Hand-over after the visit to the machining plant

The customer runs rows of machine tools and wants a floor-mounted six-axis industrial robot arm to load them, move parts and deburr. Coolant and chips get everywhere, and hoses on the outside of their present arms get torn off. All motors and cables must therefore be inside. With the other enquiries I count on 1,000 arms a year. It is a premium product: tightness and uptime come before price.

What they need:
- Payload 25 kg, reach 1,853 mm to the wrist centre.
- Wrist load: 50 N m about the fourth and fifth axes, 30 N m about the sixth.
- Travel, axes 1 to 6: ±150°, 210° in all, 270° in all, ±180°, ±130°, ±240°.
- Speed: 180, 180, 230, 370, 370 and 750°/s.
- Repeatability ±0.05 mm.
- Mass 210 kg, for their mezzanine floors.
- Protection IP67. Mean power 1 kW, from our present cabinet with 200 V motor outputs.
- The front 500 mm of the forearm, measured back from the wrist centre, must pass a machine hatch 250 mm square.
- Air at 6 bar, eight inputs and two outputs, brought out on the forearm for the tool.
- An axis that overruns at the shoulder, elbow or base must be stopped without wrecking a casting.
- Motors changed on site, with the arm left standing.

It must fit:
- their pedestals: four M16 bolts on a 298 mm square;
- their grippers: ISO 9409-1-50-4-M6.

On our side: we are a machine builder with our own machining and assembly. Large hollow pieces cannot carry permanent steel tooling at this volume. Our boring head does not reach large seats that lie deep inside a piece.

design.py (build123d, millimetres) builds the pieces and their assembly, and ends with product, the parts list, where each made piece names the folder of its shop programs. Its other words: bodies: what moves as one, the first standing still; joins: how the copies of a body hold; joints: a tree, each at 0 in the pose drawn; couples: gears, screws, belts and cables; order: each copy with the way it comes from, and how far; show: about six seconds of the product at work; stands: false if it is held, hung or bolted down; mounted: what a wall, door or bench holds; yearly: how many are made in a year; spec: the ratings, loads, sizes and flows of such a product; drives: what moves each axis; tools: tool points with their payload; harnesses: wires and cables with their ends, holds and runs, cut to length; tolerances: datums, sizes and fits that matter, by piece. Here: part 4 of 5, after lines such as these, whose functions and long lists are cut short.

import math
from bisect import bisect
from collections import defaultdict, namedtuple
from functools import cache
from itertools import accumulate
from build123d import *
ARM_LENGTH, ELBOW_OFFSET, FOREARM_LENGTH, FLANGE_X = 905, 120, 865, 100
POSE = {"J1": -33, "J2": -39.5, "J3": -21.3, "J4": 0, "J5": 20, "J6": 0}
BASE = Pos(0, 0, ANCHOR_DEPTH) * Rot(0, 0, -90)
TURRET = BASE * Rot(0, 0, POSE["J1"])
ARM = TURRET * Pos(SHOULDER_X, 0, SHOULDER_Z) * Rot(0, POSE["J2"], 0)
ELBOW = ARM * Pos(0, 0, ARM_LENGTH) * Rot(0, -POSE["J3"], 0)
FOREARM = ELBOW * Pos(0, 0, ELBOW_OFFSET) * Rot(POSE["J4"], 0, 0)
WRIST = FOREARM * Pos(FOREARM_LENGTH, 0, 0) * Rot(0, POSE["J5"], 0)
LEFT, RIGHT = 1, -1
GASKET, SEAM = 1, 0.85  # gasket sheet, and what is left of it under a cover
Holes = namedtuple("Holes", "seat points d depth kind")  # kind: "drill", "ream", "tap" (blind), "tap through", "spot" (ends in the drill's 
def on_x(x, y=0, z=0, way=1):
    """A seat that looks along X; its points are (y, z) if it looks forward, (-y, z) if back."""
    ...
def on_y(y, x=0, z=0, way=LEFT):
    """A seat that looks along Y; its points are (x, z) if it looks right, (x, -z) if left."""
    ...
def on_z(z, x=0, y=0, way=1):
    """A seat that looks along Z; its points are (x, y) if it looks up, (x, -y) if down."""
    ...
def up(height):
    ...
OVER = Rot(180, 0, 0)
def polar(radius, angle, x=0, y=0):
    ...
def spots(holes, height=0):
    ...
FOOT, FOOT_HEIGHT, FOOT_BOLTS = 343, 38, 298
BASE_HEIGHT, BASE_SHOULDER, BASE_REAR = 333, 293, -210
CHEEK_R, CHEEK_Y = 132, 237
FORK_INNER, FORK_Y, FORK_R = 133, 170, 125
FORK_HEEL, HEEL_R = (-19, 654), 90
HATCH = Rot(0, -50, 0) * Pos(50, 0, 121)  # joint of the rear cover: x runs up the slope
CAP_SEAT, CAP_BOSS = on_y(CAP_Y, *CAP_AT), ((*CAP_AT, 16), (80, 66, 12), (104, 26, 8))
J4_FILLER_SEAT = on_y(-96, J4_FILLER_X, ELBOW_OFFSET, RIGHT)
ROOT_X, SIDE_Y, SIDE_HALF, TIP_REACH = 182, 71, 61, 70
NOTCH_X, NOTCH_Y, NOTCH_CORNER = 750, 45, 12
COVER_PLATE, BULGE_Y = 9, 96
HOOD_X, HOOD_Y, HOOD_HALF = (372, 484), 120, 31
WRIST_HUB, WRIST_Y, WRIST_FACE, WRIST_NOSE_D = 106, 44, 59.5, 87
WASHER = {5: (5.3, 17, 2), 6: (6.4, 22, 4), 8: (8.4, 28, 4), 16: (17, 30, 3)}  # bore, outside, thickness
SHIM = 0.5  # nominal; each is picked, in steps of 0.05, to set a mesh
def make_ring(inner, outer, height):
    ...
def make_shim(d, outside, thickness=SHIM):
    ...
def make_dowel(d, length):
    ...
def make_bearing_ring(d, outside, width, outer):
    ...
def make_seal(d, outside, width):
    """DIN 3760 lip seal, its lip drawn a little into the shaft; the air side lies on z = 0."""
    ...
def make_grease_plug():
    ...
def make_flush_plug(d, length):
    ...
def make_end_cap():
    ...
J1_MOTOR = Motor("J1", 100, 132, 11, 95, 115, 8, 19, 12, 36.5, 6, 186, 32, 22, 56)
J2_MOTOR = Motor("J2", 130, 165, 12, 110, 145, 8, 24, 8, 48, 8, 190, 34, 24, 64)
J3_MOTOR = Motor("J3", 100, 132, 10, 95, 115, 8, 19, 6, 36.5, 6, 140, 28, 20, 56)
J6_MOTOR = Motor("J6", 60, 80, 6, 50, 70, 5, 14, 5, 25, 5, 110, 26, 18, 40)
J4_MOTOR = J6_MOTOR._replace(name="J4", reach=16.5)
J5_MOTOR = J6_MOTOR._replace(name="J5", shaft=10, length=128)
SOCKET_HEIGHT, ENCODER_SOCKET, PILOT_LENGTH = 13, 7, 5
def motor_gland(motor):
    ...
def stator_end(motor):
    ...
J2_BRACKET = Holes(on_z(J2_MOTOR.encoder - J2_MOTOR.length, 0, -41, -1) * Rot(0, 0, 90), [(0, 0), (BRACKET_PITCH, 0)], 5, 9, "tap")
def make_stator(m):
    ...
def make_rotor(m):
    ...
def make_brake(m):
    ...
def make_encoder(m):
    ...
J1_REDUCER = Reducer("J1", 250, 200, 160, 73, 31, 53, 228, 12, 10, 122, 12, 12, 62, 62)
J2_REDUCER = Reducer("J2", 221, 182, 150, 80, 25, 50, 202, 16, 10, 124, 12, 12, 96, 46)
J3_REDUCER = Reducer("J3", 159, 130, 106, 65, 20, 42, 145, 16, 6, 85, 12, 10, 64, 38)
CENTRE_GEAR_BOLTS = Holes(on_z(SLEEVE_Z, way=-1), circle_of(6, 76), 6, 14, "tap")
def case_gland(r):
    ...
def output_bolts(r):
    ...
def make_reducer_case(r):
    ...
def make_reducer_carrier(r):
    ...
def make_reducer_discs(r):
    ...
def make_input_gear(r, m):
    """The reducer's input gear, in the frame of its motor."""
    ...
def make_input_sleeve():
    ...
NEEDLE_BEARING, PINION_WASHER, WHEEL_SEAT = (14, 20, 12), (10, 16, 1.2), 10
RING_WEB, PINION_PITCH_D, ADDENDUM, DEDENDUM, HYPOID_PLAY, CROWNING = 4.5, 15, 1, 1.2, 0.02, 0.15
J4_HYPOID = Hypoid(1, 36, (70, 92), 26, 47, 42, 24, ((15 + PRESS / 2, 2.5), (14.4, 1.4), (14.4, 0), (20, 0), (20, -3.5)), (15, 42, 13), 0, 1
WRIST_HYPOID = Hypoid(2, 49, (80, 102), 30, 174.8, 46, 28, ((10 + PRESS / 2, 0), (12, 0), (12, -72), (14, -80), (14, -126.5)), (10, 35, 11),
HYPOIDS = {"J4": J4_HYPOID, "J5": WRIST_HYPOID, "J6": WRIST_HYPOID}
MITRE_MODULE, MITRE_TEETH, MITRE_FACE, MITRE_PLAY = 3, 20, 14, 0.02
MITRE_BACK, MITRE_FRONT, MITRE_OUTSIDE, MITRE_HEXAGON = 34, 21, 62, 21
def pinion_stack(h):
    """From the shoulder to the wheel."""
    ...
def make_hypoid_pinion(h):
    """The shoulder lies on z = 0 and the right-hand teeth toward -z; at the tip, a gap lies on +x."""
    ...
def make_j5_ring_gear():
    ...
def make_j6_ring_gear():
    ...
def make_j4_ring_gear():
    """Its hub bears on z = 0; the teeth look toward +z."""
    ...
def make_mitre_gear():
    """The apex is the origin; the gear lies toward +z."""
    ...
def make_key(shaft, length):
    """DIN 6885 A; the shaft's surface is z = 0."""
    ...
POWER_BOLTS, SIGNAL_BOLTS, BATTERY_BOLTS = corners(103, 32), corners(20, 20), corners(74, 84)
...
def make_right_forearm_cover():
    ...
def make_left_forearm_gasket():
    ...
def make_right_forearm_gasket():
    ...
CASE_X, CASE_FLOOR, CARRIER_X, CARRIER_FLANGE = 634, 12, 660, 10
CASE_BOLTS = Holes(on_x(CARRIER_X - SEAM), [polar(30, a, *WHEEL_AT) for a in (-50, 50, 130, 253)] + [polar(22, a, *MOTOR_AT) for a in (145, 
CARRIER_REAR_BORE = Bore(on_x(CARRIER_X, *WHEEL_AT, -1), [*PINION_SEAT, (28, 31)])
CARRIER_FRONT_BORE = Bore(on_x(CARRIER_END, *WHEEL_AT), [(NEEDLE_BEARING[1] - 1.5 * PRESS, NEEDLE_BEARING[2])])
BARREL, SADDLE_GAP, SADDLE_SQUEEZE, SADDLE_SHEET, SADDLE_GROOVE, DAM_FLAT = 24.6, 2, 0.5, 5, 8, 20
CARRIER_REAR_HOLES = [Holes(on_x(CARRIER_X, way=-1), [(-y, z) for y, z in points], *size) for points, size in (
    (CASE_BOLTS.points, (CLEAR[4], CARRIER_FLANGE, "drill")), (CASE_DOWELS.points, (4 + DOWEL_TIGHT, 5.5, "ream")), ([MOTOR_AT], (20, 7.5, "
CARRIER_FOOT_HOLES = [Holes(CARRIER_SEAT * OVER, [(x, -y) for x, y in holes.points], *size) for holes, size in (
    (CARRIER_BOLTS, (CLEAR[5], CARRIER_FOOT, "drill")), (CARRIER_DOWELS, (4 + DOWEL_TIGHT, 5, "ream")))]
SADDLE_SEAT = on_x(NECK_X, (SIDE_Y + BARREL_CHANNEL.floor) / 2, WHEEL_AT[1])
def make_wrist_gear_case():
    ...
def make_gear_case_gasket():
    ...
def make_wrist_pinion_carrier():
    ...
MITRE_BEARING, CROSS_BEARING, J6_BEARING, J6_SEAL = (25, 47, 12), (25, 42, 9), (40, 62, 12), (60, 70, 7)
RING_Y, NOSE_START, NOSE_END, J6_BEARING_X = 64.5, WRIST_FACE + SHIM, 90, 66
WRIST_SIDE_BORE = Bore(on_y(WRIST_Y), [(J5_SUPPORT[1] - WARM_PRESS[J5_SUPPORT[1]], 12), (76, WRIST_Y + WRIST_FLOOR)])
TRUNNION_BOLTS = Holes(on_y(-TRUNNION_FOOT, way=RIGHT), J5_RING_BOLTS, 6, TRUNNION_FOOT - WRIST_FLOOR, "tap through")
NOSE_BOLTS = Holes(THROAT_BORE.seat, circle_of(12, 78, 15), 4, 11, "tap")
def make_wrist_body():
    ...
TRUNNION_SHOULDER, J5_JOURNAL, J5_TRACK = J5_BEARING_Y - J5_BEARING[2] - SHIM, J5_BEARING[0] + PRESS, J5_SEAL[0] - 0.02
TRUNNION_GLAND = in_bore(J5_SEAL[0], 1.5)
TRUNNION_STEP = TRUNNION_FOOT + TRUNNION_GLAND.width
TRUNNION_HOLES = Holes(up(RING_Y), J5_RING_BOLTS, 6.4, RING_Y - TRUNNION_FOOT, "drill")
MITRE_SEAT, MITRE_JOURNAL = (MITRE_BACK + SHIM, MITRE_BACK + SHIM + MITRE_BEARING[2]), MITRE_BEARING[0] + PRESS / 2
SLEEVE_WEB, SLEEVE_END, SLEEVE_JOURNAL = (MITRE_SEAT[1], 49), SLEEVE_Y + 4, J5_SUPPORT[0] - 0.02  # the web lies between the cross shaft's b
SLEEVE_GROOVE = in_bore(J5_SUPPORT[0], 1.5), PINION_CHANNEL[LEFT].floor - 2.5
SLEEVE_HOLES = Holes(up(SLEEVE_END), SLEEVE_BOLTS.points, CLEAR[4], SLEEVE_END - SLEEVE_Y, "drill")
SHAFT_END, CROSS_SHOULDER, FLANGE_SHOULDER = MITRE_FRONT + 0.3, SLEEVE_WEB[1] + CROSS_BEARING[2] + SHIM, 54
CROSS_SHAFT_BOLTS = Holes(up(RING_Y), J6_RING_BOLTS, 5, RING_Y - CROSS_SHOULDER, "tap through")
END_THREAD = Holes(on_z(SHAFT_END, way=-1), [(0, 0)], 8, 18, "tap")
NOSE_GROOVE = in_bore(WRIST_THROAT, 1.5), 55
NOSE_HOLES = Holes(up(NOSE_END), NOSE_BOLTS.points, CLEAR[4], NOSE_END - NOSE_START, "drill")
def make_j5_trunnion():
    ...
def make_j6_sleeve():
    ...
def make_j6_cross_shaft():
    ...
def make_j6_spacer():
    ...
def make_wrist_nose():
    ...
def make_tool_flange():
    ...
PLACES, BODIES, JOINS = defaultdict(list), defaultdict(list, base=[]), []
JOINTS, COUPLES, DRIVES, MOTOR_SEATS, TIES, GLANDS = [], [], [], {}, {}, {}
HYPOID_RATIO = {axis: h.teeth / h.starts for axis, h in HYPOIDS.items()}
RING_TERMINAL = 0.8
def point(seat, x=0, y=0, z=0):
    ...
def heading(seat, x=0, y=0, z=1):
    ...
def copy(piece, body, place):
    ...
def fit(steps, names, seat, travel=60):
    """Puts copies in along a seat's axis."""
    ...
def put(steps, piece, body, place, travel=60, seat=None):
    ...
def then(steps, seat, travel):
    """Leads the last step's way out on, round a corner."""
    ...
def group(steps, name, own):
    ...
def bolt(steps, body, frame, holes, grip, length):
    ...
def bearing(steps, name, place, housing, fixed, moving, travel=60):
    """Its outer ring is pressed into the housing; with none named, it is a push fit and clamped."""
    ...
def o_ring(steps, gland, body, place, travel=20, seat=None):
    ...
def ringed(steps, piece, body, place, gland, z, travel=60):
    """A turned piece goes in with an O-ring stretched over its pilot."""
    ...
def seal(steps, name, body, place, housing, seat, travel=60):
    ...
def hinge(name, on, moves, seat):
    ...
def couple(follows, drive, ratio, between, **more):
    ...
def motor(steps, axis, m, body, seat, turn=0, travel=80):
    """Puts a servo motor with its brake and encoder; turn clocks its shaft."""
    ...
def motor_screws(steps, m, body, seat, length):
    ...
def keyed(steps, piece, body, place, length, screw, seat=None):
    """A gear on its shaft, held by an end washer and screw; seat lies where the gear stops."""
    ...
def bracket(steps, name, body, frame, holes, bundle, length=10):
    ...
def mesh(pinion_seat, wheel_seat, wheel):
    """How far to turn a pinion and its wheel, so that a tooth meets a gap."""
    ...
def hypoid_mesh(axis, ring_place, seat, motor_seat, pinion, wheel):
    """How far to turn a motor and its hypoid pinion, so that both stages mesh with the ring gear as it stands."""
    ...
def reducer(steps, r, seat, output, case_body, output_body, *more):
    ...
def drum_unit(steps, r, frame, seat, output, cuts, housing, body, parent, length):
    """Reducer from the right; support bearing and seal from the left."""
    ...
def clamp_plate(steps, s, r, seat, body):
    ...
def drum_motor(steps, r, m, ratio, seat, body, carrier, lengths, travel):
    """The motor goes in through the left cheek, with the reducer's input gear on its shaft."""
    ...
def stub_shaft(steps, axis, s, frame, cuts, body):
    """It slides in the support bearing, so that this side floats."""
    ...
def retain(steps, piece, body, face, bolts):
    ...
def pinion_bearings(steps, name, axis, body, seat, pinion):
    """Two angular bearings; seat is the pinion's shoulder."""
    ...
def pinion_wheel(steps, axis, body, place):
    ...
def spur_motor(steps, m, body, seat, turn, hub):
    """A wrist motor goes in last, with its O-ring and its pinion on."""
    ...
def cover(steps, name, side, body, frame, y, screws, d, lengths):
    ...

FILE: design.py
def build_base(steps):
    base = put(steps, "Base", "base", BASE)
    seal(steps, "Cable tube seal", "base", BASE * up(BASE_HEIGHT - J1_CASE_BORE.steps[-2][1]), base, BASE, 80)
    seat, motor_seat = BASE * J1_SEAT, BASE * on_z(DECK_Z, J1_MOTOR_X) * Rot(0, 0, -90)
    turn, wheel_turn = mesh(motor_seat, seat, CENTRE_GEAR)
    unit, sleeve_seat = [], seat * Rot(0, 0, wheel_turn)
    sleeve = copy("J1 reducer input sleeve", "J1 input", sleeve_seat)
    carrier = reducer(unit, J1_REDUCER, seat, TURRET * J1_SEAT, "base", "turret", sleeve)
    gear = put(unit, "J1 centre gear", "J1 input", sleeve_seat * CENTRE_GEAR_BOLTS.seat)
    bolt(unit, "J1 input", sleeve_seat, CENTRE_GEAR_BOLTS, CENTRE_GEAR_HOLES.depth, 30)
    o_ring(steps, case_gland(J1_REDUCER), "base", BASE * J1_CASE_BORE.seat)
    fit(steps, group(steps, "J1 reducer", unit), BASE, 80)
    bolt(steps, "base", BASE, J1_CASE_BOLTS, J1_REDUCER.flange_back - J1_REDUCER.flange_front, 40)
    put(steps, "J1 stop blade", "base", BASE * BLADE_BOLTS.seat, 100)
    bolt(steps, "base", BASE, BLADE_BOLTS, BLADE_SHEET, 35)
    drive = []
    motor(drive, "J1", J1_MOTOR, "base", motor_seat, turn)
    o_ring(drive, motor_gland(J1_MOTOR), "base", motor_seat * OVER, 50, motor_seat)
    pinion = keyed(drive, "J1 pinion", "J1 rotor", motor_seat * Rot(0, 0, turn) * up(J1_MOTOR.collar), J1_PINION.z1, 6)
    fit(steps, group(steps, "J1 motor", drive), BASE * OVER, 320)
    motor_screws(steps, J1_MOTOR, "base", motor_seat, 20)
    hinge("J1", "base", "turret", TURRET)
    hinge("J1 input", "base", "J1 input", seat)
    couple("J1 input", "J1", 36.75, [sleeve, carrier], unit=True)
    couple("J1 rotor", "J1 input", -CENTRE_GEAR.teeth / J1_PINION.teeth, [pinion, gear])


def build_turret(steps):
    put(steps, "Turret", "turret", TURRET, 80)
    put(steps, "J1 load ring", "turret", TURRET * DECK_SEAT, 80)
    bolt(steps, "turret", TURRET * J1_SEAT, output_bolts(J1_REDUCER), TURRET_DECK + LOAD_RING, 35)
    ringed(steps, "Cable tube", "turret", TURRET * DECK_SEAT, *TUBE_GROOVE, 210)
    bolt(steps, "turret", TURRET, TUBE_BOLTS, TUBE_HOLES.depth, 12)
    bracket(steps, "turret", "turret", TURRET, TURRET_BRACKET, 19.5)
    bolt(steps, "turret", TURRET, TURRET_EARTH, RING_TERMINAL, 8)
    put(steps, "Skirt door", "turret", TURRET * DOOR_BOLTS.seat, 20)
    bolt(steps, "turret", TURRET, DOOR_BOLTS, DOOR_SHEET, 10)
    for holes in BUFFER_BOLTS:
        put(steps, "J2 stop buffer", "turret", TURRET * holes.seat, 20)
        bolt(steps, "turret", TURRET, holes, BUFFER_SEAT, 10)


def close_floor(steps):
    """The lower harness has been led through base and turret by now; its upper end waits at the left cheek."""
    floor = TURRET * FLOOR_BOLTS.seat
    put(steps, "Floor gasket", "turret", floor * up((SEAM - GASKET) / 2))
    put(steps, "Floor cover", "turret", floor * up(SEAM))
    bolt(steps, "turret", TURRET, FLOOR_BOLTS, SEAM + FLOOR_SHEET, 12)


def build_arm(steps):
    own, body = [], "upper arm"
    arm = put(own, "Upper arm", body, ARM)
    carrier = drum_unit(own, J2_REDUCER, ARM, J2_SEAT, TURRET * SHOULDER * J2_SEAT, J2_DRUM, arm, body, "turret", 45)
    for name, holes in ARM_BRACKETS.items():
        bracket(own, name, body, ARM, holes, 17)
    fit(steps, group(steps, body, own), ARM, 320)
    clamp_plate(steps, J2_SUPPORT, J2_REDUCER, TURRET * J2_CHEEKS.plate_bore.seat, "turret")
    motor_seat = ARM * J2_SEAT * up(-J2_MOTOR_DEPTH) * Rot(0, 0, 180)
    drum_motor(steps, J2_REDUCER, J2_MOTOR, 161, motor_seat, body, carrier, (25, 45), 420)
    bracket(steps, "drum", body, motor_seat, J2_BRACKET, 19)
    stub_shaft(steps, "J2", J2_SUPPORT, TURRET, J2_CHEEKS, "turret")
    hinge("J2", "turret", body, ARM * on_y(0))


def build_j4_carrier(ring):
    steps, body = [], "elbow"
    carrier = put(steps, "J4 pinion carrier", body, ELBOW)
    tail = ELBOW * J4_TAIL_BORE.seat
    o_ring(steps, J4_CUP_GLAND, body, ELBOW * J4_CUP_STEP.seat, 20, tail)
    seal(steps, "J4 tail seal", body, tail * up(-J4_TAIL_BORE.steps[0][1]), carrier, tail)
    seat = ELBOW * on_y(J4_HYPOID.shoulder, *J4_WHEEL_AT)
    motor_seat = ELBOW * on_y(J4_PLATE[0], *J4_MOTOR_AT) * Rot(0, 0, 180)
    turn, wheel_turn = hypoid_mesh("J4", ring, seat, motor_seat, J4_PINION, J4_WHEEL)
    own, place = [], seat * Rot(0, 0, wheel_turn)
    hypoid = put(own, "J4 hypoid pinion", "J4 pinion", place)
    pinion_bearings(own, "J4 pinion bearing", "J4", body, seat, hypoid)
    fit(steps, group(steps, "J4 pinion", own), seat)
    retain(steps, "J4 retainer", body, seat * up(pinion_stack(J4_HYPOID)), J4_RETAINER_BOLTS)
    wheel = pinion_wheel(steps, "J4", body, place)
    put(steps, "J4 lid gasket", body, ELBOW * on_y(J4_PLATE[1] + (SEAM + GASKET) / 2, way=RIGHT), 30, seat)
    put(steps, "J4 gear lid", body, ELBOW, 30, seat)
    bolt(steps, body, ELBOW, J4_LID_BOLTS, SEAM + J4_LID_HOLES.depth, 12)
    pinion = spur_motor(steps, J4_MOTOR, body, motor_seat, turn, J4_HUB)
    couple("J4 rotor", "J4 pinion", -J4_WHEEL.teeth / J4_PINION.teeth, [pinion, wheel])
    return steps, hypoid


def build_elbow(steps):
    own, body, nose = [], "elbow", ELBOW * NOSE
    housing = put(own, "Elbow housing", body, ELBOW)
    JOINS.extend([put(own, "J3 crush pad", body, ELBOW * seat, 30), housing, "glue"] for seat in PAD_SEATS)
    floor, width = nose * up(SHIM - J4_BORE.steps[0][1]), J4_BEARING[2]
    put(own, "J4 shim", body, floor * up(-SHIM), 90)
    rear = bearing(own, "J4 bearing", floor, None, body, "forearm", 90)
    put(own, "J4 spacer", body, floor * up(width), 80)
    front = bearing(own, "J4 bearing", floor * up(width + J4_SPAN), None, body, "forearm")
    put(own, "J4 shim", body, floor * up(2 * width + J4_SPAN))
    ring = put(own, "J4 seal ring", body, nose)
    head = SEAL_RING - SEAL_RING_HOLES[1].depth
    bolt(own, body, ELBOW, J4_RING_BOLTS, head, 20)
    seal(own, "J4 lip seal", body, nose * up(SEAL_RING - 0.5) * OVER, ring, nose)
    root = FOREARM * on_x(ROOT_X)
    spindle = put(own, "J4 spindle", "forearm", root, 190)
    JOINS.extend([spindle, inner, "press"] for inner in (rear, front))
    JOINS.append([put(own, "Dowel", "forearm", root * spots(SPINDLE_DOWEL, -5)[0], 12), spindle, "press"])
    hub = root * SPINDLE_THREADS[1].seat
    gear = put(own, "J4 hypoid ring gear", "forearm", hub, 220)
    bolt(own, "forearm", root, SPINDLE_THREADS[1], 10, 20)
    carrier, hypoid = build_j4_carrier(hub)
    own.append({"put": [group(own, "J4 drive", carrier)], "path": [heading(ELBOW, *move) for move in ((-65, 0, 0), (-170, 0, 20))]})
    bolt(own, body, ELBOW, J4_TIES._replace(d=6), head, 120)
    output = drum_unit(own, J3_REDUCER, ELBOW, J3_SEAT, ARM * ELBOW_AXIS * J3_SEAT, J3_DRUM, housing, body, "upper arm", 35)
    bracket(own, "elbow", body, ELBOW, ELBOW_BRACKET, 17)
    fit(steps, group(steps, "elbow", own), ARM, 300)
    clamp_plate(steps, J3_SUPPORT, J3_REDUCER, ARM * J3_CHEEKS.plate_bore.seat, "upper arm")
    drum_motor(steps, J3_REDUCER, J3_MOTOR, -105, ELBOW * J3_SEAT * up(-J3_MOTOR_DEPTH) * Rot(0, 0, 180), body, output, (20, 35), 290)
    stub_shaft(steps, "J3", J3_SUPPORT, ARM, J3_CHEEKS, "upper arm")
    ringed(steps, "J3 stop dog", "upper arm", ARM * DOG_BORE.seat, DOG_GLAND, 0)
    bolt(steps, "upper arm", ARM, DOG_BOLTS, DOG_HEAD, 25)
    seal(steps, "End cap", "upper arm", ARM * PAD_HATCH.seat * up(-0.5) * OVER, "Upper arm-1", ARM * PAD_HATCH.seat)
    hinge("J3", "upper arm", body, ELBOW * on_y(0, way=RIGHT))
    hinge("J4", body, "forearm", root)
    couple("J4 pinion", "J4", -HYPOID_RATIO["J4"], [hypoid, gear], unit=True)  # each hypoid unit is a lapped pair, bought as a set

def build_cartridge(steps, m, gears, side, ring):
    own, axis, body, frame = [], m.name, "forearm", FOREARM * CARTRIDGE[side]
    carrier = put(own, "Wrist pinion carrier", body, frame)
    front = frame * CARRIER_FRONT_BORE.seat
    JOINS.append([put(own, "Needle bearing", body, front * up(-NEEDLE_BEARING[2]), 20), carrier, "press"])
    lock = frame * CARRIER_REAR_BORE.seat * up(-LOCK_RING)
    seat, motor_seat = lock * up(-pinion_stack(WRIST_HYPOID)), frame * on_x(CASE_X, *MOTOR_AT) * Rot(0, 0, -90)
    turn, wheel_turn = hypoid_mesh(axis, ring, seat, motor_seat, *gears)
    place = seat * Rot(0, 0, wheel_turn)
    hypoid = put(own, axis + " hypoid pinion", axis + " pinion", place, 180, seat * OVER)
    put(own, "Pinion washer", axis + " pinion", seat, 45)
    pinion_bearings(own, "Pinion bearing", axis, body, seat, hypoid)
    put(own, "Pinion lock ring", body, lock, 20)
    wheel = pinion_wheel(own, axis, body, place)
    for holes in (CARRIER_REAR_HOLES[1], CARRIER_FOOT_HOLES[1]):
        dowels = fit(own, [copy("Dowel", body, frame * spot) for spot in spots(holes, -5)], frame * holes.seat, 12)
        JOINS.extend([dowel, carrier, "press"] for dowel in dowels)
    put(own, "Gear case gasket", body, frame * on_x(CARRIER_X - (SEAM + GASKET) / 2), 30, seat)
    put(own, "Wrist gear case", body, frame, 30, seat)
    bolt(own, body, frame, CASE_BOLTS, SEAM + CARRIER_FLANGE, 16)
    pinion = spur_motor(own, m, body, motor_seat, turn, MOTOR_HUB)
    for half in (frame * SADDLE_SEAT, frame * SADDLE_SEAT * Rot(0, 0, 180)):
        JOINS.append([put(own, "Dam saddle", body, half * up(-SADDLE_SHEET / 2), 30, half * on_x(0, way=-1)), carrier, "glue"])
    fit(steps, group(steps, axis + " drive", own), frame * CARRIER_SEAT, 100)
    bolt(steps, body, frame, CARRIER_BOLTS, CARRIER_FOOT, 16)
    couple(axis + " rotor", axis + " pinion", gears[1].teeth / gears[0].teeth, [pinion, wheel])
    return hypoid


def mitre_gear(steps, shaft, body, place):
    put(steps, "J6 shim", body, place * up(MITRE_BACK), 25, place * OVER)
    gear = keyed(steps, "Mitre gear", body, place, MITRE_BACK - MITRE_FRONT, END_THREAD.d, place * on_z(MITRE_BACK, way=-1))
    JOINS.append([gear, shaft, "press"])
    return gear


def build_cross_shaft(left, cross):
    steps, body = [], "J6 cross shaft"
    sleeve = put(steps, "J6 sleeve", "forearm", left)
    o_ring(steps, SLEEVE_GROOVE[0], "forearm", left * up(SLEEVE_GROOVE[1]), 20, left * OVER)
    outer = bearing(steps, "Cross shaft bearing", left * up(SLEEVE_WEB[1]), sleeve, "forearm", body, 20)
    put(steps, "J6 shim", body, left * up(CROSS_SHOULDER - SHIM), 30)
    shaft = put(steps, "J6 cross shaft", body, cross)
    put(steps, "J6 shim", body, left * up(SLEEVE_WEB[1]) * OVER, 30)  # this one sets the preload
    put(steps, "Cross shaft spacer", body, left * up(SLEEVE_WEB[1] - SHIM) * OVER, 30)
    inner = bearing(steps, "Mitre bearing", left * up(MITRE_SEAT[1]) * OVER, sleeve, "forearm", body, 30)
    JOINS.extend([shaft, ring, "press"] for ring in (outer, inner))
    return steps, mitre_gear(steps, shaft, body, cross)


def build_nose():
    steps, axis = [], WRIST * on_x(0)
    nose = put(steps, "Wrist nose", "wrist", axis)
    put(steps, "Nose shim", "wrist", axis * up(WRIST_FACE), 30, axis * OVER)
    o_ring(steps, NOSE_GROOVE[0], "wrist", axis * up(NOSE_GROOVE[1]), 25, axis * OVER)
    front = bearing(steps, "J6 bearing", axis * up(J6_BEARING_X), nose, "wrist", "flange")
    seal(steps, "J6 lip seal", "wrist", axis * up(NOSE_END - 0.5) * OVER, nose, axis)
    flange = put(steps, "Tool flange", "flange", axis, 90)
    put(steps, "J6 spacer", "flange", axis, 40, axis * OVER)
    rear = bearing(steps, "Mitre bearing", axis * up(MITRE_SEAT[1]) * OVER, nose, "wrist", "flange", 30)
    JOINS.extend([flange, ring, "press"] for ring in (front, rear))
    return steps, mitre_gear(steps, flange, "flange", axis)


def build_forearm(steps):
    body, centre = "forearm", FOREARM * Pos(FOREARM_LENGTH, 0, 0)
    left, right, nose = centre * on_y(0), WRIST * on_y(0, way=RIGHT), WRIST * on_x(0)
    root, cross = FOREARM * on_x(ROOT_X), WRIST * on_y(0) * Rot(0, 0, 180 / MITRE_TEETH)
    own = []
    forearm = put(own, "Forearm", body, FOREARM)
    o_ring(own, ROOT_GLAND, body, FOREARM * ROOT_BORE.seat)
    fit(steps, group(steps, body, own), root, 30)
    put(steps, "J4 load ring", body, root * up(ROOT_WALL), 50)
    then(steps, left, 150)
    bolt(steps, body, root, SPINDLE_THREADS[0], ROOT_WALL + LOAD_RING, 30)  # the driver lies inside the forearm, which is still empty
    then(steps, root, 50)
    then(steps, left, 150)
    bracket(steps, "forearm", body, FOREARM, FOREARM_BRACKET, 14)
    j5_pinion = build_cartridge(steps, J5_MOTOR, (J5_PINION, J5_WHEEL), RIGHT, right * up(RING_Y))
    j6_pinion = build_cartridge(steps, J6_MOTOR, (J6_PINION, J6_WHEEL), LEFT, cross * up(RING_Y))
    seal(steps, "J5 lip seal", body, right * up(NOTCH_Y + 0.5), forearm, right)

    own = []
    wrist = put(own, "Wrist body", "wrist", WRIST)
    bearing(own, "J5 support bearing", left * up(WRIST_Y - WRIST_SIDE_BORE.steps[0][1]), wrist, "wrist", body)
    seal(own, "J5 support seal", "wrist", left * up(WRIST_Y) * OVER, wrist, left)
    fit(steps, group(steps, "wrist", own), centre * on_x(0), 140)

    trunnion = ringed(steps, "J5 trunnion", "wrist", right, TRUNNION_GLAND, TRUNNION_STEP)
    put(steps, "J5 shim", "wrist", right * up(TRUNNION_SHOULDER))
    face = FOREARM * J5_BORE.seat * up(NIP)
    JOINS.append([trunnion, bearing(steps, "J5 bearing", face * up(-J5_BEARING[2]), forearm, body, "wrist"), "press"])
    retain(steps, "J5 retainer", body, face, RETAINER_BOLTS)
    put(steps, "J5 thrust ring", "wrist", face)
    j5_ring = put(steps, "J5 hypoid ring gear", "wrist", right * up(RING_Y))
    bolt(steps, "wrist", WRIST, TRUNNION_BOLTS, TRUNNION_HOLES.depth + RING_WEB, 45)

    own, driver = build_cross_shaft(left, cross)
    fit(steps, group(steps, "J6 sleeve", own), left)  # it slides in the support bearing, so that this side floats
    bolt(steps, body, FOREARM, SLEEVE_BOLTS, SLEEVE_HOLES.depth, 10)
    j6_ring = put(steps, "J6 hypoid ring gear", "J6 cross shaft", cross * up(RING_Y))
    bolt(steps, "J6 cross shaft", cross, CROSS_SHAFT_BOLTS, RING_WEB, 10)

    own, follower = build_nose()
    fit(steps, group(steps, "nose", own), nose, 70)
    bolt(steps, "wrist", WRIST, NOSE_BOLTS, SHIM + NOSE_HOLES.depth, 40)
    hinge("J5", body, "wrist", left)
    hinge("J6", "wrist", "flange", nose)
    hinge("J6 cross shaft", "wrist", "J6 cross shaft", left)
    couple("J5 pinion", "J5", HYPOID_RATIO["J5"], [j5_pinion, j5_ring], unit=True)
    couple("J6 cross shaft", "J6", -1, [driver, follower])
    couple("J6 pinion", "J6 cross shaft", -HYPOID_RATIO["J6"], [j6_pinion, j6_ring], unit=True)


PANEL_SEAT = BASE * PANEL_BOLTS.seat * up(SEAM)
BOARD_SEAT = PANEL_SEAT * Pos(*BOARD_AT) * OVER * up(STANDOFF)


def build_panel(steps):
    own, body = [], "base"
    outside = lambda at: PANEL_SEAT * Pos(*at, PANEL_SHEET)
    put(own, "Connector plate", body, PANEL_SEAT)
    for piece, at, points, d in (("Power connector", POWER_AT, POWER_BOLTS, 4), ("Signal connector", SIGNAL_AT, SIGNAL_BOLTS, 3), ("Battery box", BATTERY_AT, BATTERY_BOLTS, 4)):
        put(own, piece, body, outside(at), 30)
        bolt(own, body, outside(at), Holes(Location(), points, d, PANEL_SHEET, "tap through"), 4, 10)
    fit(own, [copy("Cell", body, outside(BATTERY_AT) * Pos(x, y, BATTERY_DEPTH - 50)) for x, y in CELLS], PANEL_SEAT)
    put(own, "Battery lid", body, outside(BATTERY_AT))
    bolt(own, body, outside(BATTERY_AT), LID_BOLTS, 4, 10)
    put(own, "User socket", body, outside(USER_AT), 20)
    put(own, "Air union", body, outside(AIR_AT), 20)
    bolt(own, body, PANEL_SEAT * Pos(*EARTH_AT), Holes(OVER, [(0, 0)], 5, PANEL_SHEET, "tap through"), RING_TERMINAL, 8)
    fit(own, [copy("Standoff", body, BOARD_SEAT * Pos(x, y, -STANDOFF)) for x, y in BOARD_HOLES], BOARD_SEAT, 10)
    put(own, "Encoder board", body, BOARD_SEAT, 20)
    bolt(own, body, BOARD_SEAT, Holes(Location(), BOARD_HOLES, 3, 6, "tap"), BOARD_THICKNESS, 6)
    put(steps, "Panel gasket", body, PANEL_SEAT * up(-(SEAM + GASKET) / 2))
    fit(steps, group(steps, "connector plate", own), PANEL_SEAT)
    bolt(steps, body, BASE, PANEL_BOLTS, SEAM + PANEL_SHEET, 12)


def build_bottom(steps):
    own, body, seat = [], "base", BASE * Pos(BOTTOM[3], 0, SUMP_Z - SEAM - BOTTOM_SHEET)
    put(own, "Bottom plate", body, seat)
    for name, holes in BASE_BRACKETS.items():
        bracket(own, name, body, seat, holes, 20, 8)
    put(steps, "Bottom gasket", body, BASE * BOTTOM_BOLTS.seat * up((SEAM - GASKET) / 2))
    fit(steps, group(steps, "bottom plate", own), BASE * OVER)
    bolt(steps, body, BASE, BOTTOM_BOLTS, SEAM + BOTTOM_SHEET, 12)


def close_up(steps):
    hatch = ELBOW * HATCH
    for side in (RIGHT, LEFT):
        cover(steps, "shoulder", side, "turret", TURRET, CHEEK_Y, SHOULDER_SCREWS[side], 6, {6: 16, 10: 20, 15: 25, 35: 45})
        cover(steps, "elbow", side, "upper arm", ARM, FORK_Y, ELBOW_SCREWS[side], 6, {6: 16, 29: 40})
        cover(steps, "forearm", side, "forearm", FOREARM, SIDE_Y, FOREARM_SCREWS[side], 5, {4: 12})
    put(steps, "Grease plug", "turret", TURRET * SHOULDER_PLUG.seat, 20)
    put(steps, "Grease plug", "upper arm", ARM * ELBOW_PLUG.seat, 20)
    put(steps, "Grease plug", "elbow", ELBOW * J4_FILLER_SEAT, 20)
    put(steps, "Level plug", "forearm", FOREARM * LEVEL_PLUG.seat, 20)
    for thread in J1_PORTS:
        put(steps, "Flush plug", "base", BASE * thread.seat * up(-1), 20)
    for body, frame, ports in (("upper arm", ARM, [J2_OUTLET]), ("elbow", ELBOW, [J3_OUTLET, J4_OUTLET]), ("forearm", FOREARM, OIL_PORTS)):
        for _, thread, _ in ports:
            put(steps, "Grease plug", body, frame * thread.seat, 20)
    put(steps, "Elbow rear gasket", "elbow", hatch * up((SEAM - GASKET) / 2))
    put(steps, "Elbow rear cover", "elbow", hatch * up(SEAM))
    bolt(steps, "elbow", ELBOW, HATCH_BOLTS, SEAM + HATCH_SEAT, 12)
    put(steps, "Lobed cap", "elbow", ELBOW * CAP_SEAT, 10)
    bolt(steps, "elbow", ELBOW, CAP_THREAD, 3, 10)
    own = []
    hood = put(own, "Connector hood", "forearm", FOREARM)
    JOINS.append([put(own, "Cable exit pad", "forearm", FOREARM * on_x(HOOD_X[1] - EXIT_LENGTH + 2, BULGE_Y), 20), hood, "glue"])
    fit(steps, group(steps, "hood", own), FOREARM * on_y(0))
    bolt(steps, "forearm", FOREARM, HOOD_BOLTS, HOOD_HOLES.depth, 12)


def bolt_down(steps, x, y):
    for piece, height in (("Floor washer", 0), ("Screw M16x65", WASHER[16][2])):
        name = put(steps, piece, "base", BASE * Pos(x, y, FOOT_HEIGHT + height), 67)
        then(steps, BASE * on_y(0, way=math.copysign(1, y)), 200)
    return name


ORDER = []
for build in (build_base, build_turret, build_bottom, build_panel, close_floor, build_arm, build_elbow, build_forearm, close_up):
    build(ORDER)
ANCHORS = [bolt_down(ORDER, x, y) for x, y in FLOOR_HOLES.points]


# ------------------------------------------------------------------ wiring
# Every rail comes from the controller's cabinet, whose two-channel stop circuit cuts the amplifier and lets the brakes close.
#   200 V three-phase, one amplifier output an axis: J1 9 A, J2 15.5 A at its reducer's rated torque, J3 7 A, J4 and J6 2.6 A, J5 4.2 A, up to three times that for a second; power connector, U V W PE, to each motor's socket
#   earth: power connector to the connector plate, the turret, and through each motor's frame to its link
#   24 V, one brake output an axis: 0.9 A at J1 to J3, 0.4 A at J4 to J6; power connector, two wires, to the same socket
#   5 V, 0.75 A, and a data pair an axis: signal connector, encoder board (fuse 1.5 A), a screened cable to each encoder
#   screens: from each encoder's case, by a pin of every plug, to the board, and through two of its standoffs to the earthed connector plate; the user cables' by pins 13 and 14 to the cabinet's earth
#   6 V from four cells in the base: encoder board, the same cables; it keeps the turn counts while the power is off
#   24 V, 0.7 A, eight inputs and two outputs, and air at 6 bar: from the base's user socket and union to those on the forearm
MOTOR_LEADS = {"J1": ("AWG14", "AWG16", 9, 0.9, "Mega-Fit 2x3"), "J2": ("AWG12", "AWG16", 15.5, 0.9, "Mega-Fit 2x3"),
               "J3": ("AWG16", "AWG22", 7, 0.9, "Mini-Fit 2x3"),  # phase and brake wire, their amps, plug
               **{axis: ("AWG20", "AWG22", amps, 0.4, "Mini-Fit 2x3") for axis, amps in (("J4", 2.6), ("J5", 4.2), ("J6", 2.6))}}
# The wires that cross a joint lie loose and greased in a braid, and are tied without twist at the middle of its range.
# At J2, J3 and J4 the bundle lies in slack loops round the axis, which wind and unwind; the twist that is left stays under the hose's 300 degrees a metre.
# The harness parts under the left elbow cover, so that it can be drawn back out of either stub shaft.
CODING = {axis: "housing key " + "AB"[k % 2] for k, axis in enumerate(POSE)}  # the latching plugs of neighbouring axes do not enter each other's sockets
UPPER_AXES = ("J3", "J4", "J5", "J6")
# plug, its place across the left cheek (x, y), and its free length to each of that cheek's two ties
INLINE = {"elbow power": ("Mini-Fit 2x6", -16, 164, 65), "wrist power": ("Mini-Fit 2x7", 16, 164, 65), "encoders": ("Micro-Fit 2x12", 0, 187, 69),
          "user": ("Micro-Fit 2x7", -10, 176, 66), "air": ("fitting", 12, 176, 76)}
INLINE_Z = 730
CONTROLLER_PINS = [f"{axis}_{line}" for axis in POSE for line in ("DP", "DN")] + ["+5V_IN", "+5V_IN", "GND", "GND"]
USER_CORES = list(zip(("+24V", "0V", *(f"RI{k}" for k in range(1, 9)), "RO1", "RO2"), "brown blue white green pink yellow black grey red violet grey-pink red-blue".split()))


def encoder_pins(axis):
    return "SCREEN", "+5V", "VBAT", "GND", axis + "_DP", axis + "_DN"


def plug(on, by, seat, **more):
    return {"on": on, "by": by, "at": point(seat), "out": heading(seat), "row": heading(seat, 1, 0, 0), **more}


def led(frame, *points):
    return [point(frame, *p) for p in points]


def coil(seat, radius, start, sweep, rise):
    """The way of a helix about a seat's axis, from that angle on."""
    steps = round(abs(sweep) / 45)
    return [point(seat, *polar(radius, start + sweep * k / steps), rise * k / steps) for k in range(steps + 1)]


def behind_panel(at, depth):
    return PANEL_SEAT * Pos(*at, PANEL_SHEET - depth) * OVER


def sleeved(*via):
    return {"via": list(via), "cover": "braid"}


def motor_ends(*axes):
    ends = {}
    for axis in axes:
        m, seat, stator, encoder = MOTOR_SEATS[axis]
        z = m.encoder / 2 + 1 - m.length
        mouth = on_y(m.encoder_d / 2 + ENCODER_SOCKET, 0, z) if axis in ("J2", "J3") else on_z(z - 5.5, 0, (m.encoder_d + ENCODER_SOCKET) / 2, -1)
        ends[axis] = plug(stator, MOTOR_LEADS[m.name][-1], seat * on_z(stator_end(m), (m.frame + SOCKET_HEIGHT + 1) / 2, way=-1) * Rot(0, 0, 90), keyed=CODING[axis])
        ends[axis + " encoder"] = plug(encoder, "Nano-Fit 2x3", seat * mouth, keyed=CODING[axis])
    return ends


def motor_wires(axis, source, before):
    """They take the six pins of the source that follow the pin before."""
    phase, brake, amps, brake_amps, _ = MOTOR_LEADS[MOTOR_SEATS[axis][0].name]
    leads = [(f"{axis}_{line}", f"{phase} {colour}", amps) for line, colour in zip("UVW", ("red", "white", "black"))] + [("PE", phase + " green-yellow", 0)]
    leads += [(f"{axis}_{line}", f"{brake} {colour}", brake_amps) for line, colour in (("BK", "orange"), ("BK0", "blue"))]
    return [[net, f"{source}.{before + k}", f"{axis}.{k}", wire + " PTFE flex 600 V", load] for k, (net, wire, load) in enumerate(leads, 1)]


def encoder_cable(axis, source, target, before=0, behind=0):
    cores = zip(encoder_pins(axis), ("clear", "red", "orange", "black", "blue", "white"), (0, 0.13, 0.01, 0.13, 0.02, 0.02))
    return {"kind": "6x0.14 screened twisted-pair robot cable, the sixth its drain wire", "d": 4, "from": source, "to": target,
            "cores": [[net, str(before + k), str(behind + k), colour, amps] for k, (net, colour, amps) in enumerate(cores, 1)]}


def user_lines(socket, union):
    """Two thin cables, as they bear more twist than one thick one."""
    cores = [[net, str(k), str(k), colour, 0.7 if k < 3 else 0.2] for k, (net, colour) in enumerate(USER_CORES, 1)]
    return [{"kind": "PU hose 6x4", "d": 6, "from": union, "to": "air"},
            *({"kind": "7x0.14 screened robot cable, the last its drain wire", "d": 4.2, "from": socket, "to": "user", "cores": [*six, ["SCREEN", pin, pin, "clear", 0]]}
              for six, pin in ((cores[:6], "13"), (cores[6:], "14")))]


def inline_power(axis):
    k = UPPER_AXES.index(axis)
    return ("elbow power", "wrist power")[k // 2], 6 * (k % 2)


def inline_ends(way):
    seats = {name: (by, ARM * on_z(INLINE_Z, FORK_HEEL[0] + x, y, way)) for name, (by, x, y, _) in INLINE.items()}
    return {name: {"body": "upper arm", "by": by, "at": point(seat), "out": heading(seat), "row": heading(seat, 1, 0, 0), "mates": f"{'Lower' if way > 0 else 'Upper'}.{name}"}
            for name, (by, seat) in seats.items()}


def lower_harness():
    ends = {"power": plug("Connector plate-1", "heavy-duty 40", behind_panel(POWER_AT, 14), drawn="Power connector-1", amps=16),
            "earth": {"on": "Connector plate-1", "by": "ring M5", "at": point(PANEL_SEAT, *EARTH_AT), "out": heading(PANEL_SEAT, 0, 1, 0), "row": heading(PANEL_SEAT, z=-1)},
            "turret earth": {"on": "Turret-1", "by": "ring M5", "at": point(TURRET * TURRET_EARTH.seat), "out": heading(TURRET, 1, 0, 0), "row": heading(TURRET, 0, 1, 0)},
            "user in": plug("Connector plate-1", "M12 17", behind_panel(USER_AT, 13), drawn="User socket-1"),
            "air in": plug("Air union-1", "fitting", behind_panel(AIR_AT, 13)),
            **{axis + " board": {"board": "Encoder board-1", "ref": axis, "keyed": CODING[axis]} for axis in POSE}, **motor_ends("J1"),
            **{name: end | {"after": "@j2 stub shaft"} for name, end in (motor_ends("J2") | inline_ends(-1)).items()}}
    wires = [["PE", "power.40", "earth.1", "AWG14 green-yellow PTFE"], ["PE", "power.39", "turret earth.1", "AWG14 green-yellow PTFE flex 600 V"]]
    cables = user_lines("user in", "air in")
    for n, axis in enumerate(POSE):
        if axis in UPPER_AXES:
            end, before = inline_power(axis)
            wires += [[net, pin, f"{end}.{before + k}", *wire] for k, (net, pin, _, *wire) in enumerate(motor_wires(axis, "power", 6 * n), 1)]
            cables.append(encoder_cable(axis, axis + " board", "encoders", behind=6 * UPPER_AXES.index(axis)))
        else:
            wires += motor_wires(axis, "power", 6 * n)
            cables.append(encoder_cable(axis, axis + " board", axis + " encoder"))
    holds = {"turret": TIES["turret"], "board": {"at": point(BASE, -156, -62, 125), "along": heading(BASE, z=-1)},  # the six cables are only tied to each other here
             "J2 brake": {"by": "tape", "on": "J2 motor brake-1", "at": point(ARM, 64.3, 48, 0), "along": heading(ARM, z=-1), "after": "@j2 stub shaft"},
             **{name: TIES[name] | {"after": "@bottom plate"} for name in BASE_BRACKETS}, **{name: TIES[name] | {"after": "@j2 stub shaft"} for name in ("drum", "heel")}}
    runs = [
        sleeved("power", 195, *led(BASE, (-160, -55, 62), (-115, -88, 38)), "panel"),
        ["power", 195, *led(BASE, (-180, -30, 78), (-178, 40, 100), (-195, 80, 112)), "earth"],
        ["user in", 210, *led(BASE, (-165, -95, 112), (-125, -98, 48)), "panel"],
        ["air in", 230, *led(BASE, (-155, -98, 150), (-125, -100, 58)), "panel"],
        *([axis + " board", length, "board"] for axis, length in zip(POSE, (104, 104, 112, 120, 135, 150))),
        ["board", 159, *led(BASE, (-142, -72, 88), (-92, -88, 52)), "panel"],
        ["board", 225, *led(BASE, (-150, -35, 65), (-115, -10, 32), (-70, 0, 40)), "J1 encoder"],
        sleeved("panel", 130, *led(BASE, (-46, -95, 55), (-80, -65, 86)), "J1"),
        ["panel", 84, *led(BASE, (-30, -86, 40)), "base"],
        sleeved("base", 730, *led(BASE, (62, -40, 60), (55, -8, 135), (5, 0, 215), (0, 0, 300)), *led(TURRET, (0, 0, 385), (8, 45, 432), (28, 140, 425), (50, 200, 445)), "turret"),
        ["turret", 115, *led(TURRET, (42, 220, 510), (16, 204, 495)), "turret earth"],
        sleeved("turret", 1000, *led(TURRET, (50, 226, 555)), *coil(TURRET * SHOULDER * on_y(222, way=RIGHT), 60, 200, -720 - POSE["J2"] + 40, 105), *led(ARM, (-44, 104, -5), (-22, 92, 40)), "drum"),
        sleeved("drum", 245, *led(ARM, (-20, 85, 130), (-60, 80, 100), (-74, 82, 20)), "J2"),
        ["drum", 245, *led(ARM, (25, 88, 138), (66, 70, 95)), "J2 brake", 165, *led(ARM, (60, 58, -55), (32, 72, -82)), "J2 encoder"],
        sleeved("drum", 620, *led(ARM, (-10, 80, 300), (-19, 90, 520), (-19, 137, 612)), "heel"),
        *(["heel", length, name] for name, (*_, length) in INLINE.items()),
    ]
    return {"name": "Lower", "after": "J2 stop buffer-2", "ends": ends, "holds": holds, "runs": runs, "wires": wires, "cables": cables}

def upper_harness():
    ends = {**inline_ends(1), **motor_ends(*UPPER_AXES),
            "user out": plug("Left forearm cover-1", "M12 17", FOREARM * spots(USER_THREADS, -13)[0] * OVER, drawn="User socket-2"),
            "air out": plug("Air elbow-1", "fitting", FOREARM * spots(USER_THREADS, -13)[1] * OVER)}
    wires = [wire for axis in UPPER_AXES for wire in motor_wires(axis, *inline_power(axis))]
    cables = user_lines("user out", "air out") + [encoder_cable(axis, "encoders", axis + " encoder", 6 * k) for k, axis in enumerate(UPPER_AXES)]
    holds = {**{name: TIES[name] for name in ("fork", "elbow", "forearm")},
             "J3 stator": {"by": "tape", "on": "J3 motor stator-1", "at": point(ELBOW, -51.8, -5, 0), "along": heading(ELBOW, z=-1)}}
    runs = [
        *([name, length, "fork"] for name, (*_, length) in INLINE.items()),
        sleeved("fork", 1100, *led(ARM, (-27, 178, 845)), *coil(ARM * ELBOW_AXIS * on_y(184, way=RIGHT), 44, 200, POSE["J3"] - 1080 + 20, 80), *led(ELBOW, (-72, 88, 8)), "elbow"),
        sleeved("elbow", 275, *led(ELBOW, (-98, 55, 92), (-98, 28, 75), (-90, 20, 30), (-86, 24, -15), (-78, 52, -32), (-62, 72, -16)), "J3"),
        ["elbow", 205, *led(ELBOW, (-102, 48, 100), (-98, 10, 86), (-74, -5, 46)), "J3 stator", 180, *led(ELBOW, (-56, 15, -48), (-52, 56, -58), (-20, 74, -63)), "J3 encoder"],
        sleeved("elbow", 195, *led(ELBOW, (-95, 52, 98), (-92, 10, 106), (-90, -32, 98), (-76, -45, 91)), "J4"),
        ["elbow", 265, *led(ELBOW, (-94, 50, 110), (-88, 0, 122), (-82, -50, 122), (-54, -85, 116)), "J4 encoder"],
        sleeved("elbow", 800, *led(ELBOW, (-94, 62, 100), (-80, 30, 124), (-50, 6, 129), (-10, 0, 127)), *led(FOREARM, (60, 0, 0), (150, 0, 0), (195, 6, 10)),
                *coil(FOREARM * on_x(222), 38, 135, 360, 85), *led(FOREARM, (335, -27, 6)), "forearm"),
        sleeved("forearm", 180, *led(FOREARM, (450, -30, 18)), "J5"),
        ["forearm", 152, *led(FOREARM, (440, -46, -14)), "J5 encoder"],
        sleeved("forearm", 208, *led(FOREARM, (460, 5, -22)), "J6"),
        ["forearm", 198, *led(FOREARM, (435, 0, 25), (483, 48, 15)), "J6 encoder"],
        ["forearm", 225, *led(FOREARM, (420, -48, -15), (455, -25, -30), (425, 20, -10)), "user out"],
        ["forearm", 260, *led(FOREARM, (440, -55, 15), (495, -25, 20), (465, 25, 5)), "air out"],
    ]
    return {"name": "Upper", "after": "@nose", "ends": ends, "holds": holds, "runs": runs, "wires": wires, "cables": cables}


def panel_harnesses():
    signal = {"name": "Controller signals", "after": "Encoder board-1",
              "ends": {"socket": plug("Connector plate-1", "M23 19", behind_panel(SIGNAL_AT, 10), drawn="Signal connector-1"), "board": {"board": "Encoder board-1", "ref": "J7"}},
              "runs": [{"via": ["socket", 200, *led(BASE, (-178, 35, 95), (-172, -10, 135), (-168, -48, 175)), "board"], "cover": "twisted"}],
              "wires": [[net, f"socket.{k}", f"board.{k}", "AWG26 " + {"+5V_IN": "red", "GND": "black"}.get(net, ("white", "blue")[k % 2]), 0.4 if k > 12 else 0.02] for k, net in enumerate(CONTROLLER_PINS, 1)]}
    battery = {"name": "Battery", "after": "Encoder board-1",
               "ends": {"box": plug("Battery box-1", "lead", behind_panel(BATTERY_AT, 54 - BATTERY_DEPTH), pitch=4), "board": {"board": "Encoder board-1", "ref": "J8"}},
               "runs": [{"via": ["box", 160, *led(BASE, (-180, 45, 180), (-180, 0, 146), (-176, -38, 150)), "board"], "cover": "twisted"}],
               "wires": [["BAT", "box.1", "board.1", "AWG24 red", 0.01], ["GND", "box.2", "board.2", "AWG24 black", 0.01]]}
    return [signal, battery]


if __name__ == "__main__":
    assembly = Compound(children=[
        *[place * make_base() for place in PLACES["Base"]],  # Base
        *[place * make_seal(*TUBE_SEAL) for place in PLACES["Cable tube seal"]],  # Cable tube seal
        *[place * make_input_sleeve() for place in PLACES["J1 reducer input sleeve"]],  # J1 reducer input sleeve
        *[place * make_reducer_carrier(J1_REDUCER) for place in PLACES["J1 reducer carrier"]],  # J1 reducer carrier
        *[place * make_reducer_case(J1_REDUCER) for place in PLACES["J1 reducer case"]],  # J1 reducer case
        *[place * make_reducer_discs(J1_REDUCER) for place in PLACES["J1 reducer discs"]],  # J1 reducer discs
        *[place * make_j1_centre_gear() for place in PLACES["J1 centre gear"]],  # J1 centre gear
        *[place * make_stator(J1_MOTOR) for place in PLACES["J1 motor stator"]],  # J1 motor stator
        *[place * make_rotor(J1_MOTOR) for place in PLACES["J1 motor rotor"]],  # J1 motor rotor
        *[place * make_brake(J1_MOTOR) for place in PLACES["J1 motor brake"]],  # J1 motor brake
        *[place * make_encoder(J1_MOTOR) for place in PLACES["J1 motor encoder"]],  # J1 motor encoder
        *[place * make_j1_pinion() for place in PLACES["J1 pinion"]],  # J1 pinion
        *[place * make_ring(*WASHER[6]) for place in PLACES["End washer M6"]],  # End washer M6
        *[place * make_grease_plug() for place in PLACES["Grease plug"]],  # Grease plug
        *[place * make_flush_plug(10, 8) for place in PLACES["Flush plug"]],  # Flush plug
        *[place * make_flush_plug(LEVEL_PLUG.d, LEVEL_PLUG.depth) for place in PLACES["Level plug"]],  # Level plug
        *[place * make_bottom_plate() for place in PLACES["Bottom plate"]],  # Bottom plate
        *[place * make_cable_bracket() for place in PLACES["Cable bracket"]],  # Cable bracket
        *[place * make_bracket_cushion() for place in PLACES["Bracket cushion"]],  # Bracket cushion
        *[place * make_bottom_gasket() for place in PLACES["Bottom gasket"]],  # Bottom gasket
        *[place * make_turret() for place in PLACES["Turret"]],  # Turret
        *[place * make_cable_tube() for place in PLACES["Cable tube"]],  # Cable tube
        *[place * make_j2_buffer() for place in PLACES["J2 stop buffer"]],  # J2 stop buffer
        *[place * make_floor_gasket() for place in PLACES["Floor gasket"]],  # Floor gasket
        *[place * make_floor_cover() for place in PLACES["Floor cover"]],  # Floor cover
        *[place * make_upper_arm() for place in PLACES["Upper arm"]],  # Upper arm
        *[place * make_reducer_carrier(J2_REDUCER) for place in PLACES["J2 reducer carrier"]],  # J2 reducer carrier
        *[place * make_reducer_case(J2_REDUCER) for place in PLACES["J2 reducer case"]],  # J2 reducer case
        *[place * make_reducer_discs(J2_REDUCER) for place in PLACES["J2 reducer discs"]],  # J2 reducer discs
        *[place * make_bearing_ring(*J2_SUPPORT.bearing, True) for place in PLACES["J2 support bearing outer ring"]],  # J2 support bearing outer ring
        *[place * make_bearing_ring(*J2_SUPPORT.bearing, False) for place in PLACES["J2 support bearing inner ring"]],  # J2 support bearing inner ring
        *[place * make_seal(*J2_SUPPORT.seal) for place in PLACES["J2 lip seal"]],  # J2 lip seal
        *[place * make_j2_clamp_plate() for place in PLACES["J2 clamp plate"]],  # J2 clamp plate
        *[place * make_stator(J2_MOTOR) for place in PLACES["J2 motor stator"]],  # J2 motor stator
        *[place * make_rotor(J2_MOTOR) for place in PLACES["J2 motor rotor"]],  # J2 motor rotor
        *[place * make_brake(J2_MOTOR) for place in PLACES["J2 motor brake"]],  # J2 motor brake
        *[place * make_encoder(J2_MOTOR) for place in PLACES["J2 motor encoder"]],  # J2 motor encoder
        *[place * make_input_gear(J2_REDUCER, J2_MOTOR) for place in PLACES["J2 reducer input gear"]],  # J2 reducer input gear
        *[place * make_j2_stub_shaft() for place in PLACES["J2 stub shaft"]],  # J2 stub shaft
        *[place * make_elbow_housing() for place in PLACES["Elbow housing"]],  # Elbow housing
        *[place * make_shim(90, 110) for place in PLACES["J4 shim"]],  # J4 shim
        *[place * make_bearing_ring(*J4_BEARING, True) for place in PLACES["J4 bearing outer ring"]],  # J4 bearing outer ring
        *[place * make_bearing_ring(*J4_BEARING, False) for place in PLACES["J4 bearing inner ring"]],  # J4 bearing inner ring
        *[place * make_j4_spacer() for place in PLACES["J4 spacer"]],  # J4 spacer
        *[place * make_j4_seal_ring() for place in PLACES["J4 seal ring"]],  # J4 seal ring
        *[place * make_seal(*J4_SEAL) for place in PLACES["J4 lip seal"]],  # J4 lip seal
        *[place * make_j4_spindle() for place in PLACES["J4 spindle"]],  # J4 spindle
        *[place * make_j4_ring_gear() for place in PLACES["J4 hypoid ring gear"]],  # J4 hypoid ring gear
        *[place * make_j4_pinion_carrier() for place in PLACES["J4 pinion carrier"]],  # J4 pinion carrier
        *[place * make_seal(*J4_TAIL_SEAL) for place in PLACES["J4 tail seal"]],  # J4 tail seal
        *[place * make_bearing_ring(*WRIST_HYPOID.bearing, True) for place in PLACES["Pinion bearing outer ring"]],  # Pinion bearing outer ring
        *[place * make_bearing_ring(*WRIST_HYPOID.bearing, False) for place in PLACES["Pinion bearing inner ring"]],  # Pinion bearing inner ring
        *[place * make_bearing_ring(*J4_HYPOID.bearing, True) for place in PLACES["J4 pinion bearing outer ring"]],  # J4 pinion bearing outer ring
        *[place * make_bearing_ring(*J4_HYPOID.bearing, False) for place in PLACES["J4 pinion bearing inner ring"]],  # J4 pinion bearing inner ring
        *[place * make_j4_retainer() for place in PLACES["J4 retainer"]],  # J4 retainer
        *[place * make_hypoid_pinion(HYPOIDS["J4"]) for place in PLACES["J4 hypoid pinion"]],  # J4 hypoid pinion
        *[place * make_key(WHEEL_SEAT, 8) for place in PLACES["Pinion key 8"]],  # Pinion key 8
        *[place * make_key(WHEEL_SEAT, 10) for place in PLACES["Pinion key 10"]],  # Pinion key 10
        *[place * make_j4_wheel() for place in PLACES["J4 wheel"]],  # J4 wheel
        *[place * make_ring(*WASHER[5]) for place in PLACES["End washer M5"]],  # End washer M5
        *[place * make_stator(J4_MOTOR) for place in PLACES["J4 motor stator"]],  # J4 motor stator
        *[place * make_rotor(J4_MOTOR) for place in PLACES["J4 motor rotor"]],  # J4 motor rotor
        *[place * make_brake(J4_MOTOR) for place in PLACES["J4 motor brake"]],  # J4 motor brake
        *[place * make_encoder(J4_MOTOR) for place in PLACES["J4 motor encoder"]],  # J4 motor encoder
        *[place * make_stator(J5_MOTOR) for place in PLACES["J5 motor stator"]],  # J5 motor stator
        *[place * make_rotor(J5_MOTOR) for place in PLACES["J5 motor rotor"]],  # J5 motor rotor
        *[place * make_brake(J5_MOTOR) for place in PLACES["J5 motor brake"]],  # J5 motor brake
        *[place * make_encoder(J5_MOTOR) for place in PLACES["J5 motor encoder"]],  # J5 motor encoder
        *[place * make_stator(J6_MOTOR) for place in PLACES["J6 motor stator"]],  # J6 motor stator
        *[place * make_rotor(J6_MOTOR) for place in PLACES["J6 motor rotor"]],  # J6 motor rotor
        *[place * make_brake(J6_MOTOR) for place in PLACES["J6 motor brake"]],  # J6 motor brake
        *[place * make_encoder(J6_MOTOR) for place in PLACES["J6 motor encoder"]],  # J6 motor encoder
        *[place * make_j4_pinion() for place in PLACES["J4 motor pinion"]],  # J4 motor pinion
        *[place * make_j4_gear_lid() for place in PLACES["J4 gear lid"]],  # J4 gear lid
        *[place * make_reducer_carrier(J3_REDUCER) for place in PLACES["J3 reducer carrier"]],  # J3 reducer carrier
        *[place * make_reducer_case(J3_REDUCER) for place in PLACES["J3 reducer case"]],  # J3 reducer case
        *[place * make_reducer_discs(J3_REDUCER) for place in PLACES["J3 reducer discs"]],  # J3 reducer discs
        *[place * make_bearing_ring(*J3_SUPPORT.bearing, True) for place in PLACES["J3 support bearing outer ring"]],  # J3 support bearing outer ring
        *[place * make_bearing_ring(*J3_SUPPORT.bearing, False) for place in PLACES["J3 support bearing inner ring"]],  # J3 support bearing inner ring
        *[place * make_seal(*J3_SUPPORT.seal) for place in PLACES["J3 lip seal"]],  # J3 lip seal
        *[place * make_j3_clamp_plate() for place in PLACES["J3 clamp plate"]],  # J3 clamp plate
        *[place * make_stator(J3_MOTOR) for place in PLACES["J3 motor stator"]],  # J3 motor stator
        *[place * make_rotor(J3_MOTOR) for place in PLACES["J3 motor rotor"]],  # J3 motor rotor
        *[place * make_brake(J3_MOTOR) for place in PLACES["J3 motor brake"]],  # J3 motor brake
        *[place * make_encoder(J3_MOTOR) for place in PLACES["J3 motor encoder"]],  # J3 motor encoder
        *[place * make_input_gear(J3_REDUCER, J3_MOTOR) for place in PLACES["J3 reducer input gear"]],  # J3 reducer input gear
        *[place * make_j3_stub_shaft() for place in PLACES["J3 stub shaft"]],  # J3 stub shaft
        *[place * make_j3_stop_dog() for place in PLACES["J3 stop dog"]],  # J3 stop dog
        *[place * make_j3_crush_pad() for place in PLACES["J3 crush pad"]],  # J3 crush pad
        *[place * make_end_cap() for place in PLACES["End cap"]],  # End cap
        *[place * make_forearm() for place in PLACES["Forearm"]],  # Forearm
        *[place * make_wrist_pinion_carrier() for place in PLACES["Wrist pinion carrier"]],  # Wrist pinion carrier
        *[place * make_ring(*NEEDLE_BEARING) for place in PLACES["Needle bearing"]],  # Needle bearing
        *[place * make_hypoid_pinion(HYPOIDS["J5"]) for place in PLACES["J5 hypoid pinion"]],  # J5 hypoid pinion
        *[place * make_j5_wheel() for place in PLACES["J5 wheel"]],  # J5 wheel
        *[place * make_j6_wheel() for place in PLACES["J6 wheel"]],  # J6 wheel
        *[place * make_dowel(4, 10) for place in PLACES["Dowel"]],  # Dowel
        *[place * make_wrist_gear_case() for place in PLACES["Wrist gear case"]],  # Wrist gear case
        *[place * make_gear_case_gasket() for place in PLACES["Gear case gasket"]],  # Gear case gasket
        *[place * make_j5_pinion() for place in PLACES["J5 motor pinion"]],  # J5 motor pinion
        *[place * make_j6_pinion() for place in PLACES["J6 motor pinion"]],  # J6 motor pinion
        *[place * make_hypoid_pinion(HYPOIDS["J6"]) for place in PLACES["J6 hypoid pinion"]],  # J6 hypoid pinion
        *[place * make_seal(*J5_SEAL) for place in PLACES["J5 lip seal"]],  # J5 lip seal
        *[place * make_wrist_body() for place in PLACES["Wrist body"]],  # Wrist body
        *[place * make_bearing_ring(*J5_SUPPORT, True) for place in PLACES["J5 support bearing outer ring"]],  # J5 support bearing outer ring
        *[place * make_bearing_ring(*J5_SUPPORT, False) for place in PLACES["J5 support bearing inner ring"]],  # J5 support bearing inner ring
        *[place * make_seal(*J5_SUPPORT_SEAL) for place in PLACES["J5 support seal"]],  # J5 support seal
        *[place * make_j5_trunnion() for place in PLACES["J5 trunnion"]],  # J5 trunnion
        *[place * make_shim(40, 50) for place in PLACES["J5 shim"]],  # J5 shim
        *[place * make_bearing_ring(*J5_BEARING, True) for place in PLACES["J5 bearing outer ring"]],  # J5 bearing outer ring
        *[place * make_bearing_ring(*J5_BEARING, False) for place in PLACES["J5 bearing inner ring"]],  # J5 bearing inner ring
        *[place * make_j5_retainer() for place in PLACES["J5 retainer"]],  # J5 retainer
        *[place * make_shim(40, 50, 2) for place in PLACES["J5 thrust ring"]],  # J5 thrust ring
        *[place * make_j5_ring_gear() for place in PLACES["J5 hypoid ring gear"]],  # J5 hypoid ring gear
        *[place * make_j6_sleeve() for place in PLACES["J6 sleeve"]],  # J6 sleeve
        *[place * make_bearing_ring(*CROSS_BEARING, True) for place in PLACES["Cross shaft bearing outer ring"]],  # Cross shaft bearing outer ring
        *[place * make_bearing_ring(*CROSS_BEARING, False) for place in PLACES["Cross shaft bearing inner ring"]],  # Cross shaft bearing inner ring
        *[place * make_shim(25, 35, 2) for place in PLACES["Cross shaft spacer"]],  # Cross shaft spacer
        *[place * make_shim(25, 35) for place in PLACES["J6 shim"]],  # J6 shim
        *[place * make_j6_cross_shaft() for place in PLACES["J6 cross shaft"]],  # J6 cross shaft
        *[place * make_j6_ring_gear() for place in PLACES["J6 hypoid ring gear"]],  # J6 hypoid ring gear
        *[place * make_mitre_gear() for place in PLACES["Mitre gear"]],  # Mitre gear
        *[place * make_wrist_nose() for place in PLACES["Wrist nose"]],  # Wrist nose
        *[place * make_bearing_ring(*J6_BEARING, True) for place in PLACES["J6 bearing outer ring"]],  # J6 bearing outer ring
        *[place * make_bearing_ring(*J6_BEARING, False) for place in PLACES["J6 bearing inner ring"]],  # J6 bearing inner ring
        *[place * make_seal(*J6_SEAL) for place in PLACES["J6 lip seal"]],  # J6 lip seal
        *[place * make_tool_flange() for place in PLACES["Tool flange"]],  # Tool flange
        *[place * make_j6_spacer() for place in PLACES["J6 spacer"]],  # J6 spacer
        *[place * make_connector_plate() for place in PLACES["Connector plate"]],  # Connector plate
        *[place * make_power_connector() for place in PLACES["Power connector"]],  # Power connector
        *[place * make_signal_connector() for place in PLACES["Signal connector"]],  # Signal connector
        *[place * make_battery_box() for place in PLACES["Battery box"]],  # Battery box
        *[place * make_cell() for place in PLACES["Cell"]],  # Cell
        *[place * make_battery_lid() for place in PLACES["Battery lid"]],  # Battery lid
        *[place * make_bulkhead(*USER_SOCKET) for place in PLACES["User socket"]],  # User socket
        *[place * make_bulkhead(*AIR_UNION) for place in PLACES["Air union"]],  # Air union
        *[place * make_standoff() for place in PLACES["Standoff"]],  # Standoff
        *[place * make_encoder_board() for place in PLACES["Encoder board"]],  # Encoder board
        *[place * make_panel_gasket() for place in PLACES["Panel gasket"]],  # Panel gasket
        *[place * make_right_shoulder_gasket() for place in PLACES["Right shoulder gasket"]],  # Right shoulder gasket
        *[place * make_right_shoulder_cover() for place in PLACES["Right shoulder cover"]],  # Right shoulder cover
        *[place * make_right_elbow_gasket() for place in PLACES["Right elbow gasket"]],  # Right elbow gasket
        *[place * make_right_elbow_cover() for place in PLACES["Right elbow cover"]],  # Right elbow cover
        *[place * make_right_forearm_gasket() for place in PLACES["Right forearm gasket"]],  # Right forearm gasket
        *[place * make_right_forearm_cover() for place in PLACES["Right forearm cover"]],  # Right forearm cover
        *[place * make_left_shoulder_gasket() for place in PLACES["Left shoulder gasket"]],  # Left shoulder gasket
        *[place * make_left_shoulder_cover() for place in PLACES["Left shoulder cover"]],  # Left shoulder cover
        *[place * make_left_elbow_gasket() for place in PLACES["Left elbow gasket"]],  # Left elbow gasket
        *[place * make_left_elbow_cover() for place in PLACES["Left elbow cover"]],  # Left elbow cover
        *[place * make_left_forearm_gasket() for place in PLACES["Left forearm gasket"]],  # Left forearm gasket
        *[place * make_left_forearm_cover() for place in PLACES["Left forearm cover"]],  # Left forearm cover
        *[place * make_elbow_rear_gasket() for place in PLACES["Elbow rear gasket"]],  # Elbow rear gasket
